We keep losing porch and hallway jobs because we have nothing traditional that fits a low ceiling. I want a white eight-sided lantern with clear glass sides that sits flat against the ceiling, for electrical wholesalers and home builders. Plan on 20,000 a year. It should cost us no more than $45 to build, without bulbs.

It runs on 120 V from a wall switch and takes ordinary E12 candle bulbs, 26 mm across and 76 mm long, up to 40 W each. I want at least 140 W of them in total. Keep it within 180 mm below the ceiling and 2.5 kg. Across the flats it should be 270 to 340 mm, so that it covers the mark an old fitting leaves without crowding a small porch. It goes on a standard outlet box with #8-32 screws anywhere from 69.9 to 88.9 mm apart, and the mounting must hold four times the lantern's weight. One person on a ladder has to be able to hang it, so it must hold itself up while they tighten it. Homeowners must be able to change a bulb by hand with no tools and nothing to take off, so give them at least 150 mm clear to reach through. A broken pane must be replaceable. It's for damp locations, not direct rain. Every metal part people can touch must be earthed, and the ceiling above must stay under 90 °C.

We're an ordinary lighting manufacturer: sheet metal, spinning, machining, welding, painting and assembly in house. Around us are foundries, plastic moulders, extruders, wire formers, glass shops and the usual electrical wholesalers. Use whichever makes sense.

## Design

**What the ceiling, the bulbs and the ladder ask for**

Three 40 W bulbs give only 120 W, so the lantern needs four: 160 W, or 160 / 120 = 1.33 A in parallel. One failed bulb then leaves three lit. Four also suits eight sides, with a lamp at every second corner.

At the 2.5 kg limit, four times the weight is 2.5 × 9.81 × 4 = 98 N. The other loads are a hand pushing on a bulb, the clamping of the joints, and heat. Heat shapes the layout most, because 160 W sits close under a ceiling that must stay below 90 °C.

**An open bottom**

A hinged glass bottom would keep insects out. It would also add a ninth pane, a hinge and a catch to a $45 product, trap the heat, and give the homeowner something to open. I leave the bottom open. The frame's opening is 170 mm across flats, and 168 mm between opposite corner bosses. A hand goes in, air enters and condensation leaves.

**Four bulbs that don't get in each other's way**

From the closed end of its sleeve to the bulb's tip, a lamp is 33 + 76 = 109 mm long. Hung straight down it would fit the depth, but its hot air would rise into its own holder. Laid level, it would put a 40 W bulb along the plate above. I tilt the lamps 45 degrees down.

Pointed at the centre, the four tips would stand about 16 mm apart, with no room for fingers. So each arm stands 94 mm from the centre and is swung into a pinwheel. The tips are then about 75 mm apart and 33 mm above the frame's underside. An unscrewed bulb comes out along its axis and drops through the opening.

**A plate that carries the lamps, and a base that covers the ceiling**

The lamps hang from a 1.2 mm steel plate, 266 mm across flats. Its white coat throws light down. Above it are a 10 mm foil-faced glass-wool pad and 17.8 mm of space for air and wiring.

The plate alone would not cover the 270 mm mark, so a hollow base flares from it to 305 mm at the ceiling. The base is die-cast aluminium with a wall of 2.5 mm at its thinnest. Pressing a stepped, coved octagon from sheet would take several hits, and the flange and holes would still have to be made; one casting gives all of it. Zinc would cast as well, but the base holds roughly 160 cm³ of metal. Zinc would add about 0.6 kg and break the mass limit.

**Ribs that hold glass without squeezing it**

The panes curve inward, so the cage narrows from the plate to a 198 mm frame. A one-piece cast cage would need grooves facing sideways at eight corners, each an undercut. Separate cast ribs would need slides for their grooves. An extrusion gives both grooves in one pass, and at 160,000 ribs a year that serves the cost aim. It is 6063 aluminium, bent soft and then aged.

Each rib has a crowned face, two 4 mm grooves and a 7 mm bead that takes an M4 stud at each end. Both ends are level and both studs upright, so the nuts pull square. At 1 Nm a stud pulls about 1 / (0.2 × 0.004) = 1250 N, or 142 MPa over its 8.8 mm² stress area. That force closes within each joint, through the stud, the rib's end and the metal clamped against it, and passes by the glass.

The bought panes are 3 mm glass, bevelled to a 1.6 mm edge and bent to one radius. A silicone U-channel with 1 mm walls goes round the sides and foot. The cushioned edge is 3.6 mm thick, which leaves 0.4 mm of play in the groove before paint. Sloping ledges on the frame carry the glass, and its head stays 2.2 mm below the plate.

**Hanging it alone**

A central stem with a knob would need only one fastener, but it would stand in the hand opening. I use two M4 screws, 48 mm apart, from a crossbar on the outlet box. The installer leaves them slack, hangs the lantern on its cord, joins the wires, lifts two keyholes over the heads and slides the lantern 10 mm. It now hangs on the screws. Tightening through the open bottom draws the base's rim to the ceiling, and small pegs on the plate keep the heads from sliding back.

The keyholes are no help until the wires are joined, and without a cord the installer would have to hold 2.25 kg overhead meanwhile. So a 160 mm steel cord is clamped under one rib's nut. Its 24 mm toggle is pushed end-on through the crossbar's 10.5 mm central hole and lies across it. The lantern hangs edge-on, its top corner some 110 mm below the ceiling and its open back within reach. Its leads, about 200 mm long, reach the wires from the box. Afterwards the cord folds into the wiring space.

The crossbar is worst off on the widest box. At the 98 N limit each screw takes 49 N, 20.5 mm from the box screw. The section beside the central hole has a modulus of 14.5 × 2² / 6 = 9.7 mm³, so the stress is about 104 MPa. Soft sheet steel yields at about 140 MPa or more. On the cord, the lantern's own 2.25 × 9.81 = 22 N hangs from the middle, 44.45 mm from each box screw, and gives 11 × 44.45 / 9.7 = 50 MPa. Four times that would bend the bar, so the cord serves only while the wires are joined.

**Arms, sleeves and earthing**

Each arm is a small cast elbow with a wireway, threaded 1/8 IPS at both mouths for standard lamp nipples. It is aluminium, since zinc creeps under thread load when hot. A cast key in a notch of the plate aims the lamp and stops it turning. A drawn steel sleeve hides the porcelain holder.

Toothed washers on the plate and in the sleeves bite through the paint, and the nipples join both to the arms. One stud, clinched in the plate, earths plate and base. The ribs are earthed by their studs, and the frame by its seats under the ribs. Seats and rib feet must be masked from the paint, which isn't in the model yet.

**What is bought**

Panes, cushion strip, heat pad, lamp holders, nipples, studs, screws, nuts, leads, connectors and the hanging cord are bought. The upper and lower studs are the same M4 × 16, which keeps the list short.

**Order of assembly**

1. Fit the lower studs to the ribs with thread locker, stand the ribs on the frame and run on the cap nuts by hand.
2. Push the cushions on the panes and slide them down the grooves from the top. Fit the upper studs.
3. Build the four lamps and clamp them to the plate.
4. Lay the plate and then the base over the studs, fit washers, earth lug, the cord's eye and nuts, and tighten both ends to 1 Nm.
5. Glue in the heat pad, crimp the leads and test.

**Check against the brief**

- At least 140 W of E12 bulbs: met, 160 W.
- Depth 180 mm: met, 160 mm to the tips of the cap nuts.
- Width 270 to 340 mm across flats: met, 305 mm.
- Mass 2.5 kg: met, 2.25 kg.
- Outlet box: met, slots cover 69.9 to 88.9 mm.
- Four times its weight: to be tested. The crossbar works out under the hung load, but not yet under the pull of tightened screws; the plate round its keyholes needs the proof load.
- Hung by one person: met. The cord hangs it from the crossbar while the wires are joined, at 50 MPa in the bar, and the keyholes and pegs hold it during tightening.
- Bulb change by hand, 150 mm clear: met, 168 mm at the narrowest.
- Replaceable pane: met, but the lantern must come down and its plate and base come off.
- Damp locations and earthing: to be tested.
- Ceiling under 90 °C: to be tested, with four 40 W bulbs.
- $45 to build: not costed. Parts, tooling and labour must be priced at 20,000 a year before release. The open bottom, the single rib section and the common stud serve it.

Some weak spots stay open. The plate is the spring that holds the rim to the ceiling, so after contact the screws get about one more turn; much more would dish it. The crossbar would yield at about 49 × 140 / 104 = 66 N a screw, so the pull of that turn must be worked out and a spacer or shoulder added to stop each screw there. Their heads show on the plate. The rib's sloping foot holds only about 6 mm of thread, an estimate that a torque test must confirm.

design.py (build123d, millimetres) builds the pieces and their assembly, and ends with product, the parts list, where each made piece names the folder of its shop programs. Its other words: bodies: what moves as one, the first standing still; joins: how the copies of a body hold; joints: a tree, each at 0 in the pose drawn; cables: drawn only; order: each copy with the way it comes from, and how far; show: about six seconds of the product at work; stands: false if it is held, hung or bolted down; mounted: what a wall, door or bench holds; comes_out: pulls right out; in_place: wound, tied or threaded where it sits; carries: the load of its use; yearly: how many are made in a year; spec: the ratings, loads, sizes and flows of such a product; turn: leaves its place by turning.

FILE: design.py
"""Octagonal flush-mount ceiling lantern for four E12 candle bulbs."""
from math import cos, degrees, radians, sin, tan

from build123d import *


SIDES, MITRE = 8, 22.5  # octagons are sized from the centre to a flat
CEILING = 160
DRAFT = 3

# Threads and their holes
M4, M4_PITCH, M4_CORE, M4_CLEAR, M4_CAST = 4, 0.7, 3.3, 4.5, 5
IPS, IPS_PITCH, IPS_CORE, IPS_CLEAR = 10.3, 0.94, 9.15, 10.5  # 1/8 IPS lamp thread, 27 tpi
E12, E12_PITCH, E12_LENGTH = 12, 2.54, 10  # E12 candelabra screw

# Base: (to the flat, depth below the ceiling)
BASE_FLAT, RIM_DEPTH = 152.5, 4.5
STEP_FLAT, STEP_DEPTH = 148.8, 7.7
WAIST_FLAT, WAIST_DEPTH, COVE_R, BELLY_R = 143, 18, 14, 17
LIP_FLAT, LIP_TOP, BASE_DEPTH, LIP_WIDTH = 137.3, 29, 32, 3
BASE_WALL, RIM_LAND, FLANGE_FLAT = 2.5, 4, 114
EARTH_X, EARTH_STUD = -123, 10

# Socket plate and heat pad
PLATE_FLAT, PLATE_Z = 133, 131
PLATE_T, BLANK_CORNER = 1.2, 3
KEYHOLE_D, KEYHOLE_TRAVEL, PUNCH_CORNER = 9.5, 10, 0.6
PEG_D, PEG_H, PEG_X, PEG_Y = 3, 0.7, 3.5, 4.7  # from the hanging screw
PAD_FLAT, PAD_T, PAD_NUT_HOLE, PAD_SLOT = 110, 10, 22, 14
PLATE_TOP = PLATE_Z + PLATE_T
FLANGE_TOP = PLATE_TOP + BASE_WALL

# Rib: its path is the axis of the bead, and its section is sized from that axis
RIB_CIRCLE, RIB_R, RIB_ANGLE, RIB_HEAD, RIB_FOOT = 133, 152, 39, 11, 19.5
RIB_WIDTH, RIB_CROWN, BEAD_D, FLUTE_D = 12.6, 9.1, 7, 1.6
RIB_WEB, RIB_WALL, WING_WIDTH = 1.6, 1.2, 10
GROOVE_IN, GROOVE_OUT, GROOVE_ANGLE = 3.6, 7.6, 20
HEAD_TAP, HEAD_DRILL, FOOT_TAP, STUD_L, STUD_GRIP = 9, 11, 11, 16, 7

# Bottom frame
FRAME_Z, FRAME_FLAT, OPENING_FLAT, FRAME_T, FRAME_H = 8, 99, 85, 2.5, 9
NUT_CIRCLE, BOSS_D, BOSS_H = 91, 14, 4
FRAME_RIM, SEAT_TO, SEAT_WIDTH = 2, 105.8, 10
LEDGE_FLAT, LEDGE_Y, LEDGE_L, LEDGE_W, LEDGE_H = 91, 22, 4.5, 3, 4
CAP_NUT_H, CAP_NUT_HEX, CAP_NUT_TAP, NUT_AF = 8, 5.8, 6.5, 7
LOCK_T, NUT_H = 0.5, 3.2
SEAT_Z = FRAME_Z + BOSS_H

# Pane: its inner face is a cylinder about a level axis, and its ends are square to the glass
PANE_R, PANE_AXIS_FLAT, PANE_AXIS_Z, BEVEL = 166, -38.3, 120, 12
PANE_FOOT, PANE_HEAD = -RIB_ANGLE, 3  # degrees above the axis
PANE_T, PANE_EDGE, PANE_PLAY = 3, 1.6, 1.5
CUSHION_WALL, CUSHION_LAP = 1, 3
CUSHION_HEAD = 3.7  # degrees: its ends reach past the glass to the plate
PANE_GAP = RIB_WEB / 2 + PANE_PLAY  # from the middle of a rib to the glass

# Lamps: each arm stands in line with a rib, and is swung and tilted into a pinwheel
LAMPS, ARM_CIRCLE, ARM_SWING, ARM_TILT = 4, 94, 146, 45
ARM_BALL, ARM_NECK, ARM_LEG = 15, 14.4, 7.5
ARM_BORE, ARM_TAP, NIPPLE_L, NIPPLE_BORE, NIPPLE_GRIP = 8.2, 6.5, 12.7, 7, 5
KEY_CIRCLE, KEY_L, KEY_W, KEY_H, KEY_PLAY = 6.2, 1.6, 3, 1, 0.2
IPS_NUT_AF, IPS_NUT_H, SLEEVING_D = 14, 3, 6.8
SLEEVE_D, SLEEVE_L, SLEEVE_R = 22, 47, 3.5
SLEEVE_T, INSULATOR_T = 0.5, 0.6
SOCKET_D, SOCKET_AF, SOCKET_BACK, SOCKET_FLOOR, SOCKET_MOUTH, TERMINAL_X = 18, 15.5, 20, 33, 46, 3
BULB_D, BULB_L, BULB_CAP, BULB_BELLY, BULB_TAPER = 26, 76, 15, 34, 55  # C26 candle

# Mounting
BAR_L, BAR_W, BAR_T, BAR_CORNER, COLLAR_H = 106, 25, 2, 4, 1.5
BOX_SMALL, BOX_LARGE, BOX_SLOT = 69.9, 88.9, 4.6  # #8-32 screw centres of ceiling outlet boxes
HANGER_X, HANGER_L, GREEN_X = 24, 35, 13
LUG_T, LUG_L, LEAD_D = 0.8, 16, 2
CORD_D, TOGGLE_L = 1.5, 24  # the toggle spans the crossbar's central hole even when it lies off centre
BAR_Z, BAR_TAPS = CEILING - BAR_T, (-HANGER_X, GREEN_X, HANGER_X)

RIB_SOLE = Pos(NUT_CIRCLE - RIB_CIRCLE, 0, SEAT_Z - PLATE_Z)  # where the lower stud enters the rib
ARM_MOUTH = Pos(0, 0, -ARM_LEG) * Rot(0, 90 + ARM_TILT, 0) * Pos(0, 0, ARM_LEG)

UP, DOWN = (Align.CENTER, Align.CENTER, Align.MIN), (Align.CENTER, Align.CENTER, Align.MAX)
FLIP = Rot(0, 180, 0)
SIDE_ANGLES = [k * 360 / SIDES for k in range(SIDES)]
CORNER_ANGLES = [a + MITRE for a in SIDE_ANGLES]
LAMP_ANGLES = CORNER_ANGLES[1::2]
ARM_SEATS = [Rot(0, 0, a) * Pos(ARM_CIRCLE, 0) * Rot(0, 0, ARM_SWING) for a in LAMP_ANGLES]
HANGERS = [Pos(x, 0) for x in (-HANGER_X, HANGER_X)]
PEGS = [hanger * Pos(PEG_X, y) for hanger in HANGERS for y in (-PEG_Y, PEG_Y)]


def lean(height):
    return height * tan(radians(DRAFT))


def octagon_ring(section):
    """A section in the XZ plane, carried round the eight sides and mitred at the corners."""
    with BuildPart() as side:
        extrude(section, BASE_FLAT / 2, both=True)
        for way in (1, -1):
            split(bisect_by=Plane.XZ.rotated((0, 0, way * MITRE)), keep=Keep.TOP if way > 0 else Keep.BOTTOM)
    with BuildPart() as ring:
        with PolarLocations(0, SIDES):
            add(side.part)
    return ring.part


def make_base():
    """Origin: the middle of the ceiling face."""
    recess, flange = PLATE_TOP - CEILING, FLANGE_TOP - CEILING
    with BuildSketch(Plane.XZ) as section:
        with BuildLine():
            rim = Polyline((BASE_FLAT - RIM_LAND, 0), (BASE_FLAT, 0), (BASE_FLAT - lean(RIM_DEPTH) / 2, -RIM_DEPTH),
                           (STEP_FLAT, -RIM_DEPTH), (STEP_FLAT - lean(STEP_DEPTH - RIM_DEPTH), -STEP_DEPTH))
            cove = RadiusArc(rim @ 1, (WAIST_FLAT, -WAIST_DEPTH), -COVE_R)
            belly = RadiusArc(cove @ 1, (LIP_FLAT, -LIP_TOP), BELLY_R)
            floor = Polyline(belly @ 1, (LIP_FLAT - lean(BASE_DEPTH - LIP_TOP), -BASE_DEPTH),
                             (LIP_FLAT - LIP_WIDTH, -BASE_DEPTH), (LIP_FLAT - LIP_WIDTH - lean(BASE_DEPTH + recess), recess),
                             (FLANGE_FLAT, recess), (FLANGE_FLAT + lean(BASE_WALL), flange), (LIP_FLAT - BASE_WALL / 2, flange))
            back = RadiusArc(floor @ 1, (WAIST_FLAT - BASE_WALL, -WAIST_DEPTH), -BELLY_R)
            RadiusArc(back @ 1, rim @ 0, 2 * COVE_R)
        make_face()
        fillet(section.vertices().sort_by_distance((LIP_FLAT - BASE_WALL / 2, flange, 0))[0], 3)
        fillet([v for v in section.vertices() if v.X > PLATE_FLAT and round(v.Y, 1) in (-RIM_DEPTH, round(recess, 1), -BASE_DEPTH)], 0.6)
    with BuildPart() as base:
        add(octagon_ring(section.sketch))
        with BuildSketch(Plane.XY.offset(recess)):  # for the ribs' studs and the earth stud
            with PolarLocations(RIB_CIRCLE, SIDES, MITRE):
                Circle(M4_CAST / 2)
            with Locations((EARTH_X, 0)):
                Circle(M4_CAST / 2)
        extrude(amount=BASE_WALL, taper=-DRAFT, mode=Mode.SUBTRACT)
    return base.part


def notched_hole(d, width, reach):
    """A round hole with a round-cornered notch toward +x."""
    with BuildSketch() as hole:
        Circle(d / 2)
        Rectangle(reach, width, align=(Align.MIN, Align.CENTER))
        fillet([v for v in hole.vertices() if v.X > 0], PUNCH_CORNER)
    return hole.sketch


def plate_openings():
    """A notched hole for each arm's nipple and key, and a keyhole for each hanging screw."""
    arm_hole = notched_hole(IPS_CLEAR, KEY_W + 2 * KEY_PLAY, KEY_CIRCLE + KEY_L / 2 + KEY_PLAY)
    with BuildSketch() as keyhole:
        SlotCenterPoint((KEYHOLE_TRAVEL / 2, 0), (0, 0), M4_CLEAR)
        with Locations((KEYHOLE_TRAVEL, 0)):
            Circle(KEYHOLE_D / 2)
        fillet([v for v in keyhole.vertices() if 1 < v.X < KEYHOLE_TRAVEL], PUNCH_CORNER)
    return [seat * arm_hole for seat in ARM_SEATS] + [hanger * keyhole.sketch for hanger in HANGERS]


def make_socket_plate():
    openings = plate_openings()
    with BuildPart() as plate:
        with BuildSketch() as blank:
            RegularPolygon(PLATE_FLAT, SIDES, major_radius=False, rotation=MITRE)
            fillet(blank.vertices(), BLANK_CORNER)
            with PolarLocations(RIB_CIRCLE, SIDES, MITRE):
                Circle(M4_CLEAR / 2, mode=Mode.SUBTRACT)
            with Locations((EARTH_X, 0)):  # for the clinched earth stud
                Circle(M4 / 2, mode=Mode.SUBTRACT)
            add(openings, mode=Mode.SUBTRACT)
        extrude(amount=PLATE_T)
        with Locations(*PEGS):  # half-sheared pegs keep each screw's head at the end of its keyhole
            Cylinder(PEG_D / 2, PEG_H, align=DOWN)
            with Locations((0, 0, PLATE_T)):
                Cylinder(PEG_D / 2, PEG_H, align=DOWN, mode=Mode.SUBTRACT)
    return plate.part


def rib_section():
    """x points out of the lantern: a crowned face, a web between two glass grooves, and a fluted bead that takes the studs."""
    def groove(level, y):
        return (level - abs(y) * sin(radians(GROOVE_ANGLE))) / cos(radians(GROOVE_ANGLE)), y

    tip, wing, web = RIB_WIDTH / 2, WING_WIDTH / 2, RIB_WEB / 2
    with BuildSketch() as section:
        with BuildLine():
            half = Polyline(groove(GROOVE_OUT + RIB_WALL, tip), groove(GROOVE_OUT, tip), groove(GROOVE_OUT, web),
                            groove(GROOVE_IN, web), groove(GROOVE_IN, wing), groove(GROOVE_IN - RIB_WALL, wing),
                            groove(GROOVE_IN - RIB_WALL, 0))
            mirror(half, Plane.XZ)
            ThreePointArc(half @ 0, (RIB_CROWN, 0), groove(GROOVE_OUT + RIB_WALL, -tip))
        make_face()
        Circle(BEAD_D / 2)
        with Locations((-BEAD_D / 2, 0)):  # a flute in place of a slit, so that the foot holds an upright thread
            Circle(FLUTE_D / 2, mode=Mode.SUBTRACT)
        fillet([v for v in section.vertices() if abs(v.Y) > wing - 0.1], 0.4)
    return section.sketch


def make_rib():
    """Both ends are level, so that each nut pulls straight through its seat. Origin: the top of the bead."""
    with BuildPart() as rib:
        with BuildLine(Plane.XZ) as path:
            head = Line((0, 0), (0, -RIB_HEAD))
            bow = JernArc(head @ 1, head % 1, RIB_R, -RIB_ANGLE)
            Line(bow @ 1, bow @ 1 + (bow % 1) * RIB_FOOT)
        sweep(rib_section(), path.line)
        split(bisect_by=Plane(RIB_SOLE))
        with Locations(RIB_SOLE):  # tapped M4
            Cylinder(M4 / 2, FOOT_TAP, align=UP, mode=Mode.SUBTRACT)
        Cylinder(M4 / 2, HEAD_TAP, align=DOWN, mode=Mode.SUBTRACT)  # tapped M4
        Cylinder(M4_CORE / 2, HEAD_DRILL, align=DOWN, mode=Mode.SUBTRACT)
        with Locations(Pos(0, 0, -HEAD_DRILL) * FLIP):
            Cone(M4_CORE / 2, 0, 0.3 * M4_CORE, align=UP, mode=Mode.SUBTRACT)
    return rib.part


def along_pane(length):
    """The angle about the pane's axis that lies so far above its foot."""
    return PANE_FOOT + degrees(length / PANE_R)


def make_frame():
    """Origin: the middle of the underside."""
    rim_top = FRAME_FLAT + lean(FRAME_H) / 2
    rim_foot = (rim_top - FRAME_RIM - lean(FRAME_H - FRAME_T), FRAME_T)
    with BuildSketch(Plane.XZ) as section:
        Polygon((OPENING_FLAT, 0), (FRAME_FLAT, 0), (rim_top, FRAME_H), (rim_top - FRAME_RIM / 2, FRAME_H),
                (rim_top - FRAME_RIM, FRAME_H - FRAME_RIM), rim_foot, (OPENING_FLAT + lean(FRAME_T), FRAME_T), align=None)
        fillet(section.vertices().sort_by_distance((*rim_foot, 0))[0], 0.8)
    with BuildPart() as seat:  # it carries the boss on under the rib's foot
        with BuildSketch(Plane.XY.offset(FRAME_T)), Locations(((NUT_CIRCLE + SEAT_TO) / 2, 0)):
            RectangleRounded(SEAT_TO - NUT_CIRCLE, SEAT_WIDTH, 3)
        extrude(amount=BOSS_H - FRAME_T, taper=DRAFT)
    with BuildPart() as ledges:  # they slope like the pane's cushioned foot
        with BuildSketch(Plane.XY.offset(FRAME_T)), Locations((LEDGE_FLAT, -LEDGE_Y), (LEDGE_FLAT, LEDGE_Y)):
            RectangleRounded(LEDGE_L, LEDGE_W, 1)
        extrude(amount=LEDGE_H, taper=DRAFT)
        split(bisect_by=Plane(Pos(PANE_AXIS_FLAT, 0, PANE_AXIS_Z - FRAME_Z) * Rot(0, -along_pane(-CUSHION_WALL), 0)), keep=Keep.BOTTOM)
    with BuildPart() as frame:
        add(octagon_ring(section.sketch))
        with BuildSketch(), PolarLocations(NUT_CIRCLE, SIDES, MITRE):
            Circle(BOSS_D / 2)
        extrude(amount=BOSS_H, taper=DRAFT)
        with PolarLocations(0, SIDES, MITRE):
            add(seat.part)
        with PolarLocations(0, SIDES):
            add(ledges.part)
        with PolarLocations(NUT_CIRCLE, SIDES, MITRE):
            Cone(M4_CAST / 2, M4_CAST / 2 + lean(BOSS_H) * 2, BOSS_H, align=UP, mode=Mode.SUBTRACT)
    return frame.part


def make_socket_arm(drilled=True):
    """A ball elbow with a wireway. Origin: the middle of the face on the plate."""
    with BuildPart() as arm:
        with Locations((0, 0, -ARM_LEG)):
            Sphere(ARM_BALL / 2, rotation=(0, -ARM_TILT / 2, 90))
        with Locations(Location(), ARM_MOUTH):
            Cylinder(ARM_NECK / 2, ARM_LEG, align=DOWN)
        with BuildSketch(), Locations((KEY_CIRCLE, 0)):  # a key in the plate's notch aims the lamp
            RectangleRounded(KEY_L, KEY_W, PUNCH_CORNER)
        extrude(amount=KEY_H, taper=2 * DRAFT)
        if drilled:
            with Locations(Location(), ARM_MOUTH):  # tapped 1/8 IPS
                Cylinder(IPS_CORE / 2, ARM_BORE, align=DOWN, mode=Mode.SUBTRACT)
                Cylinder(IPS / 2, ARM_TAP, align=DOWN, mode=Mode.SUBTRACT)
                with Locations(Pos(0, 0, -ARM_BORE) * FLIP):
                    Cone(IPS_CORE / 2, 0, 0.3 * IPS_CORE, align=UP, mode=Mode.SUBTRACT)
    return arm.part


def make_sleeve():
    with BuildPart() as sleeve:
        Cylinder(SLEEVE_D / 2, SLEEVE_L, align=UP)
        fillet(sleeve.edges().sort_by(Axis.Z)[0], SLEEVE_R)
        offset(amount=-SLEEVE_T, openings=sleeve.faces().sort_by(Axis.Z)[-1])
        Hole(IPS_CLEAR / 2)
    return sleeve.part


def make_crossbar():
    with BuildPart() as bar:
        with BuildSketch():
            RectangleRounded(BAR_L, BAR_W, BAR_CORNER)
            Circle(IPS_CLEAR / 2, mode=Mode.SUBTRACT)
            with PolarLocations((BOX_SMALL + BOX_LARGE) / 4, 2):
                SlotCenterToCenter((BOX_LARGE - BOX_SMALL) / 2, BOX_SLOT, mode=Mode.SUBTRACT)
        extrude(amount=BAR_T)
        with Locations(*[(x, 0) for x in BAR_TAPS]):  # drawn collars, tapped M4
            Cylinder((M4 + BAR_T) / 2, BAR_T + COLLAR_H, align=UP)
            Hole(M4 / 2)
    return bar.part


# Bought parts

def make_pane():
    """Origin: on the axis that the glass is bent about."""
    def on_arc(angle, t):
        return (PANE_R + t) * cos(radians(angle)), (PANE_R + t) * sin(radians(angle))

    low_bevel, top_bevel = along_pane(BEVEL), PANE_HEAD - degrees(BEVEL / PANE_R)
    with BuildPart() as pane:
        for angle in range(-42, 7, 6):  # the tapered outline, with its side bevels
            with BuildSketch(Plane(Rot(0, -angle, 0))):
                edge = [(r, (PANE_AXIS_FLAT + r * cos(radians(angle))) * tan(radians(MITRE)) - PANE_GAP / cos(radians(MITRE)))
                        for r in (PANE_R - 1, PANE_R + PANE_EDGE)]
                edge.append((PANE_R + 2 * PANE_T - PANE_EDGE, edge[-1][1] - 2 * BEVEL))
                Polygon(*edge, *[(r, -y) for r, y in reversed(edge)], align=None)
        loft()
        with BuildSketch(Plane.XZ.offset(-BASE_FLAT / 2)):  # the bend, with the top and bottom bevels
            with BuildLine():
                inner = RadiusArc(on_arc(PANE_HEAD, 0), on_arc(PANE_FOOT, 0), PANE_R)
                outer = RadiusArc(on_arc(top_bevel, PANE_T), on_arc(low_bevel, PANE_T), PANE_R + PANE_T)
                head = Line(inner @ 0, on_arc(PANE_HEAD, PANE_EDGE))
                foot = Line(inner @ 1, on_arc(PANE_FOOT, PANE_EDGE))
                RadiusArc(head @ 1, outer @ 0, PANE_R)
                RadiusArc(outer @ 1, foot @ 1, PANE_R)
            make_face()
        extrude(amount=BASE_FLAT, dir=(0, -1, 0), mode=Mode.INTERSECT)
    return pane.part


def pane_blank(wall, inset):
    """The pane as thick as its edge and `wall` more on each face, its sides and foot set in by `inset`."""
    with BuildPart() as blank:
        with BuildSketch(Plane(Rot(0, -along_pane(inset), 0))), Locations((PANE_R + PANE_EDGE / 2, 0)):
            Rectangle(PANE_EDGE + 2 * wall, BASE_FLAT)
        revolve(axis=-Axis.Y, revolution_arc=CUSHION_HEAD - along_pane(inset))
        for way in (1, -1):
            mitre = Plane((-PANE_AXIS_FLAT, 0, 0), z_dir=(sin(radians(MITRE)), way * cos(radians(MITRE)), 0))
            split(bisect_by=mitre.offset(PANE_GAP + inset))
    return blank.part


def make_cushion():
    """One length of U-channel, pushed on round the pane's sides and foot; its lips grip the bevel. Origin: as the pane's."""
    with BuildPart() as cushion:
        add(pane_blank(CUSHION_WALL, -CUSHION_WALL))
        add(pane_blank(0, 0), mode=Mode.SUBTRACT)
        add(pane_blank(2 * CUSHION_WALL, CUSHION_LAP), mode=Mode.SUBTRACT)
    return cushion.part


def make_heat_pad():
    with BuildPart() as pad:
        with BuildSketch() as blank:
            RegularPolygon(PAD_FLAT, SIDES, major_radius=False, rotation=MITRE)
            fillet(blank.vertices(), BLANK_CORNER)
            with Locations(*ARM_SEATS):
                Circle(PAD_NUT_HOLE / 2, mode=Mode.SUBTRACT)
            with Locations(*HANGERS):
                SlotCenterPoint((KEYHOLE_TRAVEL / 2, 0), (0, 0), PAD_SLOT, mode=Mode.SUBTRACT)
        extrude(amount=PAD_T)
    return pad.part


def make_ring(outside, bore, height):
    """A washer, a nipple or a tube."""
    with BuildPart() as ring:
        Cylinder(outside / 2, height, align=UP)
        Hole(bore / 2)
    return ring.part


def make_nut(flats, bore, height):
    with BuildPart() as nut:
        with BuildSketch():
            RegularPolygon(flats / 2, 6, major_radius=False)
            Circle(bore / 2, mode=Mode.SUBTRACT)
        extrude(amount=height)
    return nut.part


def make_cap_nut():
    corner = NUT_AF / 2 / cos(radians(30))
    with BuildPart() as nut:
        with BuildSketch(Plane.XZ):
            with BuildLine():
                Polyline((0, -CAP_NUT_H), (0, 0), (corner + 0.1, 0), (corner + 0.1, -CAP_NUT_HEX))
                RadiusArc((corner + 0.1, -CAP_NUT_HEX), (0, -CAP_NUT_H), 5)
            make_face()
        revolve()
        with BuildSketch():
            RegularPolygon(corner, 6)
        extrude(amount=-CAP_NUT_H, mode=Mode.INTERSECT)
        Cylinder(M4 / 2, CAP_NUT_TAP, align=DOWN, mode=Mode.SUBTRACT)
    return nut.part


def make_screw(d, length):
    """Pan head with a cross recess."""
    with BuildPart() as screw:
        Cylinder(4, 3.1, align=UP)
        fillet(screw.edges().sort_by(Axis.Z)[-1], 1.6)
        Cylinder(d / 2, length, align=DOWN)
        with Locations(Pos(0, 0, 3.1), Pos(0, 0, 3.1) * Rot(0, 0, 90)):
            Box(4.4, 1, 2, align=DOWN, mode=Mode.SUBTRACT)
    return screw.part


def make_stud(length, align):
    with BuildPart() as stud:
        Cylinder(M4 / 2, length, align=align)
    return stud.part


def make_socket():
    """Porcelain E12 socket on a 1/8 IPS bracket, with two flats for a forked key. Origin: the sleeve's closed end."""
    with BuildPart() as socket:
        with Locations((0, 0, SLEEVE_T + LOCK_T)):
            Cylinder(7, SOCKET_BACK, align=UP)
            Cylinder(IPS / 2, SOCKET_BACK, align=UP, mode=Mode.SUBTRACT)
        with Locations((0, 0, SOCKET_BACK)):
            Box(SOCKET_D, 8, SOCKET_BACK / 2, align=DOWN, mode=Mode.SUBTRACT)
        with BuildSketch(Plane.XY.offset(SOCKET_BACK)):
            Circle(SOCKET_D / 2)
            Rectangle(SOCKET_AF, 2 * SOCKET_D, mode=Mode.INTERSECT)
        extrude(amount=SOCKET_MOUTH - SOCKET_BACK)
        with Locations((0, 0, SOCKET_FLOOR)):
            Cylinder(E12 / 2, SOCKET_MOUTH - SOCKET_FLOOR, align=UP, mode=Mode.SUBTRACT)
    return socket.part


def make_bulb():
    """Clear candle glass with its stem. Origin: the centre contact."""
    with BuildPart() as bulb:
        with BuildSketch(Plane.XZ):
            with BuildLine():
                skin = Spline((E12 / 2, BULB_CAP), (9.5, BULB_CAP + 5), (BULB_D / 2, BULB_BELLY), (9.5, BULB_TAPER), (2, BULB_L - 1.5))
                tip = RadiusArc(skin @ 1, (0, BULB_L), -2.2)
                room = Spline((E12 / 2 - 1, BULB_CAP + 1), (8.7, BULB_CAP + 5.5), (BULB_D / 2 - 0.8, BULB_BELLY), (8.7, BULB_TAPER), (0, BULB_L - 2))
                Line(tip @ 1, room @ 1)
                Polyline(room @ 0, (2, BULB_CAP + 3), (1.5, BULB_BELLY), (0, BULB_BELLY), (0, BULB_CAP), skin @ 0)
            make_face()
        revolve()
    return bulb.part


def make_bulb_cap():
    with BuildPart() as cap:
        Cylinder(E12 / 2, BULB_CAP, align=UP)
        chamfer(cap.edges().sort_by(Axis.Z)[0], 2)
    return cap.part

def make_sleeving():
    """Glass-fibre sleeving that carries two leads round the elbow. Origin: as the arm's."""
    reach = NIPPLE_L - NIPPLE_GRIP
    with BuildPart() as sleeving:
        with BuildLine() as path:
            FilletPolyline((0, 0, reach + 2), (0, 0, -ARM_LEG), (ARM_MOUTH * Pos(0, 0, reach)).position, radius=5)
        with BuildSketch(Plane.XY.offset(reach + 2)):
            Circle(SLEEVING_D / 2)
            Circle(SLEEVING_D / 2 - 0.5, mode=Mode.SUBTRACT)
        sweep(path=path.line)
    return sleeving.part


def make_lug():
    with BuildPart() as lug:
        with BuildSketch():
            Circle(4)
            Rectangle(4, LUG_L, align=(Align.CENTER, Align.MAX))
            Circle(M4_CLEAR / 2, mode=Mode.SUBTRACT)
        extrude(amount=LUG_T)
        with Locations((0, -LUG_L, 2)):
            Cylinder(2, LUG_L / 2, rotation=(-90, 0, 0), align=UP)
    return lug.part

def make_connector(mouth, tip, length):
    """A crimp cap or a wire nut, its mouth at the origin."""
    with BuildPart() as connector:
        Cone(mouth / 2, tip / 2, length, align=UP)
        Cylinder(mouth / 2 - 1.2, length / 4, align=UP, mode=Mode.SUBTRACT)
    return connector.part


corners = [Rot(0, 0, a) for a in CORNER_ANGLES]
sides = [Rot(0, 0, a) for a in SIDE_ANGLES]
arms = [Pos(0, 0, PLATE_Z) * seat for seat in ARM_SEATS]
lamps = [arm * ARM_MOUTH for arm in arms]
earth = Pos(EARTH_X, 0, FLANGE_TOP)
earth_lug = earth * Pos(0, 0, LOCK_T) * Rot(0, 0, 45)
cord_corner = corners[2]  # the nut here also clamps the hanging cord's eye
cord_eye = cord_corner * Pos(RIB_CIRCLE, 0, FLANGE_TOP + LOCK_T) * Rot(0, 0, MITRE - 180)
cord_toggle = Pos(0, 0, CEILING + M4 / 2) * Rot(90, 0, 0)
green = Pos(GREEN_X, 0, BAR_Z) * Rot(180, 0, 0)
green_lug = green * Pos(0, 0, LOCK_T)
WIRE_Z = 150  # the leads lie between pad and ceiling
crimps = [Pos(x, 60, WIRE_Z) * Rot(-90, 0, 0) for x in (-8, 8)]
wire_nuts = [Pos(x, -40, WIRE_Z) * Rot(-90, 0, 0) for x in (-13, 0, 13)]

if __name__ == "__main__":
    rib, stud, pane, cushion = make_rib(), make_stud(STUD_L, DOWN), make_pane(), make_cushion()
    arm, sleeve, socket, bulb, bulb_cap = make_socket_arm(), make_sleeve(), make_socket(), make_bulb(), make_bulb_cap()
    cap_nut, nut, ips_nut = make_cap_nut(), make_nut(NUT_AF, M4, NUT_H), make_nut(IPS_NUT_AF, IPS, IPS_NUT_H)
    lock_washer, star_washer = make_ring(8, 4.3, LOCK_T), make_ring(15, IPS_CLEAR, LOCK_T)
    nipple, sleeving = make_ring(IPS, NIPPLE_BORE, NIPPLE_L), make_sleeving()
    insulator = make_ring(SOCKET_D + 2 * INSULATOR_T, SOCKET_D, SOCKET_MOUTH - SLEEVE_R)
    hanging_screw, earth_screw, box_screw = make_screw(M4, HANGER_L), make_screw(M4, 8), make_screw(4.17, 12.7)
    lug, crimp_cap, wire_nut = make_lug(), make_connector(11, 6, 25), make_connector(11, 7, 22)
    assembly = Compound(children=[
        Pos(0, 0, CEILING) * make_base(),  # Base-1
        Pos(0, 0, PLATE_Z) * make_socket_plate(),  # Socket plate-1
        Pos(0, 0, PLATE_TOP) * make_heat_pad(),  # Heat pad-1
        Pos(0, 0, FRAME_Z) * make_frame(),  # Frame-1
        *[c * Pos(RIB_CIRCLE, 0, PLATE_Z) * rib for c in corners],  # Rib
        *[c * Pos(NUT_CIRCLE, 0, SEAT_Z + STUD_GRIP) * stud for c in corners],  # Lower stud
        *[c * Pos(NUT_CIRCLE, 0, FRAME_Z) * cap_nut for c in corners],  # Cap nut
        *[c * Pos(RIB_CIRCLE, 0, PLATE_Z - STUD_GRIP + STUD_L) * stud for c in corners],  # Upper stud
        *[c * Pos(RIB_CIRCLE, 0, FLANGE_TOP) * lock_washer for c in corners],  # Lock washer
        *[c * Pos(RIB_CIRCLE, 0, FLANGE_TOP + LOCK_T + LUG_T * (c is cord_corner)) * nut for c in corners],  # Nut
        *[s * Pos(PANE_AXIS_FLAT, 0, PANE_AXIS_Z) * pane for s in sides],  # Pane
        *[s * Pos(PANE_AXIS_FLAT, 0, PANE_AXIS_Z) * cushion for s in sides],  # Cushion
        *[a * arm for a in arms],  # Socket arm
        *[a * Pos(0, 0, -NIPPLE_GRIP) * nipple for a in arms + lamps],  # Nipple
        *[a * Pos(0, 0, PLATE_T) * star_washer for a in arms],  # Star washer
        *[lamp * Pos(0, 0, SLEEVE_T) * star_washer for lamp in lamps],  # Star washer
        *[a * Pos(0, 0, PLATE_T + LOCK_T) * ips_nut for a in arms],  # Nipple nut
        *[a * sleeving for a in arms],  # Lead sleeving
        *[lamp * sleeve for lamp in lamps],  # Sleeve
        *[lamp * socket for lamp in lamps],  # Socket
        *[lamp * Pos(0, 0, SLEEVE_R) * insulator for lamp in lamps],  # Insulator
        *[lamp * Pos(0, 0, SOCKET_FLOOR) * bulb for lamp in lamps],  # Bulb
        *[lamp * Pos(0, 0, SOCKET_FLOOR) * bulb_cap for lamp in lamps],  # Bulb cap
        # one stud earths both: it is clinched in the plate, and its toothed washer bites the base
        Pos(EARTH_X, 0, PLATE_Z) * make_stud(EARTH_STUD, UP),  # Earth stud-1
        earth * lock_washer,  # Lock washer-9
        earth_lug * lug,  # Earth lug-1
        earth_lug * Pos(0, 0, LUG_T) * nut,  # Nut-9
        cord_eye * lug,  # Cord eye-1
        cord_toggle * make_stud(TOGGLE_L, (Align.CENTER,) * 3),  # Cord toggle-1
        Pos(0, 0, BAR_Z) * make_crossbar(),  # Crossbar-1
        green * lock_washer,  # Lock washer-10
        green_lug * lug,  # Earth lug-2
        green_lug * Pos(0, 0, LUG_T) * earth_screw,  # Earth screw-1
        *[Pos(way * BOX_LARGE / 2, 0, BAR_Z) * FLIP * box_screw for way in (-1, 1)],  # Box screw
        # the keyholes hook over these two, which then draw the base's rim against the ceiling
        *[h * Pos(0, 0, PLATE_Z) * FLIP * hanging_screw for h in HANGERS],  # Hanging screw
        *[c * crimp_cap for c in crimps],  # Crimp cap
        *[w * wire_nut for w in wire_nuts],  # Wire nut
    ])


def copies(name, first, last):
    return [f"{name}-{k}" for k in range(first, last + 1)]


def point(place, x=0, y=0, z=0):
    return list((place * Pos(x, y, z)).position)


def heading(place, x=0, y=0, z=1):
    return list((place * Pos(x, y, z)).position - place.position)


def thread(male, d, pitch, start, end):
    return {"male": male, "d": d, "pitch": pitch, "from": list(start), "to": list(end)}


def lead(colour, *through):
    """18 AWG fixture wire, 300 V, 150 C."""
    return {"d": LEAD_D, "finish": colour + " plastic", "through": [["fixture", p, way] for p, way in through]}


def socket_lead(colour, arm, lamp, side, crimp):
    y, inward = side * LEAD_D * 0.6, list(Vector(-arm.position.X, -arm.position.Y, 0).normalized())
    return lead(colour, (point(lamp, 0, side * TERMINAL_X, SOCKET_BACK), heading(lamp, z=-1)),
                (point(lamp, 0, y, NIPPLE_L - NIPPLE_GRIP), heading(lamp, z=-1)),
                (point(lamp, 0, y, -NIPPLE_GRIP), heading(lamp, z=-1)),
                (point(arm, 0, y, -NIPPLE_GRIP), [0, 0, 1]),
                (point(arm, 0, y, NIPPLE_L - NIPPLE_GRIP), [0, 0, 1]),
                ([0.85 * arm.position.X + side * LEAD_D, 0.85 * arm.position.Y, WIRE_Z - 3 + side], inward),
                (point(crimp, z=-20), heading(crimp)), (point(crimp, z=4), heading(crimp)))


def supply_lead(colour, side, crimp, wire_nut):
    return lead(colour, (point(crimp, z=4), heading(crimp, z=-1)), ([side * 60, 10, WIRE_Z + 2], [0, -1, 0]),
                ([side * 35, -70, WIRE_Z + 2], [-side, 0, 0]), (point(wire_nut, z=5), heading(wire_nut)))


WHITE = "white paint"
HOLDER = "E12 porcelain lamp holder 125 V 75 W, with 1/8 IPS bracket and paper insulator"
CORD = "nylon-coated steel cord 1.5 mm, 160 mm long, with M4 eye and steel toggle, rated 100 N"
product = {
    "name": "Octagonal flush-mount ceiling lantern",
    "yearly": 20000,
    "pieces": {
        "Base": {"folder": "base", "material": "aluminium A380", "finish": WHITE},
        "Frame": {"folder": "frame", "material": "aluminium A380", "finish": WHITE},
        "Rib": {"folder": "rib", "material": "aluminium 6063-T6", "finish": WHITE,
                "threads": [thread(False, M4, M4_PITCH, (0, 0, 0), (0, 0, -HEAD_TAP)),
                            thread(False, M4, M4_PITCH, point(RIB_SOLE), point(RIB_SOLE, z=STUD_GRIP))]},
        "Socket plate": {"folder": "socket_plate", "material": "steel DC01", "finish": WHITE},
        "Socket arm": {"folder": "socket_arm", "material": "aluminium A380", "finish": WHITE,
                       "threads": [thread(False, IPS, IPS_PITCH, point(p), point(p, z=-ARM_TAP)) for p in (Location(), ARM_MOUTH)]},
        "Sleeve": {"folder": "sleeve", "material": "steel DC01", "finish": WHITE},
        "Crossbar": {"folder": "crossbar", "material": "galvanised steel DX51D", "finish": "zinc steel",
                     "threads": [thread(False, M4, M4_PITCH, (x, 0, 0), (x, 0, BAR_T + COLLAR_H)) for x in BAR_TAPS]},
        "Heat pad": {"bought": "foil-faced glass-wool insulation 10 mm, non-combustible", "material": "glass wool", "finish": "aluminium", "grams": 20},
        "Cushion": {"bought": "silicone U-channel glazing strip for a 1.6 mm edge", "material": "silicone", "finish": "clear"},
        "Pane": {"bought": "bent bevelled glass pane 3 mm", "material": "glass", "finish": "clear"},
        "Bulb": {"bought": "E12 candle bulb 120 V 40 W", "material": "glass", "finish": "clear", "grams": 9},
        "Bulb cap": {"bought": "E12 candle bulb 120 V 40 W", "material": "brass", "finish": "brass", "grams": 2,
                     "threads": [thread(True, E12, E12_PITCH, (0, 0, 2), (0, 0, 2 + E12_LENGTH))]},
        "Socket": {"bought": HOLDER, "material": "porcelain", "finish": "brass", "grams": 18,
                   "threads": [thread(False, IPS, IPS_PITCH, (0, 0, SLEEVE_T + LOCK_T), (0, 0, SOCKET_BACK / 2)),
                               thread(False, E12, E12_PITCH, (0, 0, SOCKET_MOUTH), (0, 0, SOCKET_FLOOR))]},
        "Insulator": {"bought": HOLDER, "material": "card", "finish": "#b8862f paint", "grams": 1},
        "Nipple": {"bought": "1/8 IPS lamp nipple, 1/2 in long", "material": "steel", "finish": "zinc steel",
                   "threads": [thread(True, IPS, IPS_PITCH, (0, 0, 0), (0, 0, NIPPLE_L))]},
        "Lead sleeving": {"bought": "silicone glass-fibre sleeving 6 mm", "material": "silicone", "finish": "white plastic"},
        "Nipple nut": {"bought": "1/8 IPS hexagon lock nut", "material": "steel", "finish": "zinc steel",
                       "threads": [thread(False, IPS, IPS_PITCH, (0, 0, 0), (0, 0, IPS_NUT_H))]},
        "Star washer": {"bought": "1/8 IPS toothed lock washer", "material": "steel", "finish": "zinc steel"},
        "Cap nut": {"bought": "M4 hexagon cap nut, low dome", "material": "brass", "finish": WHITE,
                    "threads": [thread(False, M4, M4_PITCH, (0, 0, 0), (0, 0, -CAP_NUT_TAP))]},
        "Upper stud": {"bought": f"ROD M4x{STUD_L}"},
        "Lower stud": {"bought": f"ROD M4x{STUD_L}"},
        "Earth stud": {"bought": f"STUD M4x{EARTH_STUD}"},
        "Lock washer": {"bought": "M4 toothed lock washer", "material": "steel", "finish": "zinc steel"},
        "Nut": {"bought": "ISO4032 M4"},
        "Hanging screw": {"bought": f"self-locking pan head screw M4x{HANGER_L} with nylon patch", "material": "steel", "finish": WHITE,
                          "threads": [thread(True, M4, M4_PITCH, (0, 0, 0), (0, 0, -HANGER_L))]},
        "Box screw": {"bought": "#8-32 x 1/2 pan head screw", "material": "steel", "finish": "zinc steel"},
        "Earth screw": {"bought": "ISO7045 M4x8", "finish": "green paint"},
        "Earth lug": {"bought": "M4 ring terminal", "material": "copper", "finish": "zinc steel"},
        "Cord eye": {"bought": CORD, "material": "steel", "finish": "zinc steel"},
        "Cord toggle": {"bought": CORD, "material": "steel", "finish": "zinc steel"},
        "Crimp cap": {"bought": "closed-end crimp connector 300 V", "material": "PA6", "finish": "white plastic", "grams": 1},
        "Wire nut": {"bought": "twist-on wire connector 300 V, supply terminal", "material": "PP", "finish": "orange plastic", "grams": 1},
    },
    "bodies": {"fixture": [], **{f"bulb {k}": [f"Bulb-{k}", f"Bulb cap-{k}"] for k in range(1, LAMPS + 1)}},
    "joints": [{"name": f"relamp {k}", "type": "screw", "on": "fixture", "moves": f"bulb {k}", "at": point(lamp), "axis": heading(lamp),
                "pitch": E12_PITCH, "range": [0, 1980], "comes_out": True} for k, lamp in enumerate(lamps, 1)],
    "joins": [["Heat pad-1", "Socket plate-1", "glue"],
              ["Earth stud-1", "Socket plate-1", "press"],
              # thread locker, rated 180 C
              *[[f"{end} stud-{k}", f"Rib-{k}", "glue"] for end in ("Upper", "Lower") for k in range(1, SIDES + 1)],
              *[[f"Nipple-{k + n}", f"Socket arm-{k}", "glue"] for k in range(1, LAMPS + 1) for n in (0, LAMPS)],
              *[[f"Socket-{k}", f"Nipple-{k + LAMPS}", "glue"] for k in range(1, LAMPS + 1)]],
    "cables": [  # they end in the wire nuts; the house wiring, its breaker and the wall switch are left out
        *[socket_lead(colour, a, lamp, side, crimp) for a, lamp in zip(arms, lamps)
          for colour, side, crimp in (("black", -1, crimps[0]), ("white", 1, crimps[1]))],
        supply_lead("black", -1, crimps[0], wire_nuts[0]),
        supply_lead("white", 1, crimps[1], wire_nuts[2]),
        # the lantern's earth lead and the crossbar's pigtail meet the house's in the third wire nut
        lead("green", (point(earth_lug, 0, -LUG_L, 2), heading(earth_lug, 0, -1, 0)), ([-105, -25, WIRE_Z], [0, -1, 1]),
             ([-50, -90, WIRE_Z + 5], [1, 0, 0]), (point(wire_nuts[1], z=5), heading(wire_nuts[1]))),
        lead("green", (point(green_lug, 0, -LUG_L, 2), [0, 1, 0]), ([70, 10, WIRE_Z + 5], [0, -1, 0]),
             ([25, -60, WIRE_Z + 5], [-1, 0, 0]), (point(wire_nuts[1], z=5), heading(wire_nuts[1]))),
        # the hanging cord, folded away between pad and ceiling
        {**lead("white", (point(cord_eye, 0, -LUG_L, 2), heading(cord_eye, 0, -1, 0)), ([-74, 96, WIRE_Z - 2], [0, -1, 0]),
                ([-55, 40, WIRE_Z - 2], [1, -1, 0]), ([-10, 14, WIRE_Z - 2], [1, -1, 0]), ([0, 0, CEILING], [0, 0, 1])), "d": CORD_D},
    ],
    "order": [
        {"put": ["Frame-1"]},
        *[{"group": f"rib {k}", "steps": [{"put": [f"Rib-{k}"]}, {"put": [f"Lower stud-{k}"], "from": [0, 0, -1], "travel": 10}]}
          for k in range(1, SIDES + 1)],
        *[{"put": [f"@rib {k}"], "from": [0, 0, 1], "travel": 20} for k in range(1, SIDES + 1)],
        {"put": copies("Cap nut", 1, 8), "from": [0, 0, -1], "travel": 10},  # tightened to 1 Nm once the base is on
        *[{"group": f"pane {k}", "steps": [{"put": [f"Pane-{k}"]}, {"put": [f"Cushion-{k}"], "in_place": "opened"}]}
          for k in range(1, SIDES + 1)],
        *[{"put": [f"@pane {k}"], "from": [0, 0, 1], "travel": 30,
           "turn": {"at": point(s, PANE_AXIS_FLAT, 0, PANE_AXIS_Z), "axis": heading(s, 0, -1, 0), "angle": 45}} for k, s in enumerate(sides, 1)],
        {"put": copies("Upper stud", 1, 8), "from": [0, 0, 1], "travel": 12},
        *[{"group": f"lamp {k}", "steps": [
            {"put": [f"Socket arm-{k}"]},
            {"put": [f"Nipple-{k}"], "from": [0, 0, 1], "travel": 10},
            {"put": [f"Nipple-{k + LAMPS}"], "from": heading(lamp), "travel": 10},
            {"put": [f"Lead sleeving-{k}"], "in_place": "threaded"},
            # the key drives the socket by its flats while the leads' ends are free to turn; the insulator goes on after
            *[{"put": [name], "from": heading(lamp), "travel": 50}
              for name in (f"Sleeve-{k}", f"Star washer-{k + LAMPS}", f"Socket-{k}", f"Insulator-{k}")]]}
          for k, lamp in enumerate(lamps, 1)],
        {"group": "plate", "steps": [
            {"put": ["Socket plate-1"]},
            {"put": ["Earth stud-1"], "from": [0, 0, -1], "travel": 12},
            *[{"put": [f"@lamp {k}"], "from": [0, 0, -1], "travel": 15} for k in range(1, LAMPS + 1)],
            {"put": copies("Star washer", 1, 4), "from": [0, 0, 1], "travel": 10},
            {"put": copies("Nipple nut", 1, 4), "from": [0, 0, 1], "travel": 10}]},
        {"put": ["@plate"], "from": [0, 0, 1], "travel": 70},
        *[{"put": names, "from": [0, 0, 1], "travel": 40} for names in (
            ["Base-1"], copies("Lock washer", 1, 9), ["Earth lug-1", "Cord eye-1"], copies("Nut", 1, 9), ["Heat pad-1"],
            copies("Crimp cap", 1, 2), copies("Wire nut", 1, 3))],
        {"group": "bracket", "steps": [
            {"put": ["Crossbar-1"]},
            {"put": ["Cord toggle-1"], "from": [0, 0, 1], "travel": 40},  # on site it goes up through the hole end-on
            *[{"put": names, "from": [0, 0, -1], "travel": 40} for names in (
                copies("Hanging screw", 1, 2), copies("Box screw", 1, 2), ["Lock washer-10"], ["Earth lug-2"], ["Earth screw-1"])]]},
        # on site the bracket is on the box first, its screws slack; the lantern is wired as it hangs on its cord, then hooked on
        {"put": ["@bracket"], "path": [[0, 0, -1], [KEYHOLE_TRAVEL, 0, 0], [0, 0, 45]]},
        *[{"put": [f"Bulb-{k}", f"Bulb cap-{k}"], "path": [heading(lamp, z=22), [0, 0, -110]]} for k, lamp in enumerate(lamps, 1)],
    ],
    "show": [{"move": {"relamp 1": 1440}, "seconds": 1.2}, {"move": {"relamp 1": 0}, "seconds": 1.2}, {"light": True, "seconds": 3.6}],
    "carries": [{"on": ["Frame-1"], "newtons": 70}],  # with its own weight, the proof load of four times that weight
    "stands": False,
    "mounted": ["Crossbar-1", "Box screw-1", "Box screw-2"],
    "spec": {"volts": 120, "watts": 160, "size": [305, 305, None], "grams": 2250,
             "hot": {name: 150 for name in copies("Bulb", 1, LAMPS)},
             "mates": [["Crossbar-1", "holes 88.9"]]},
}
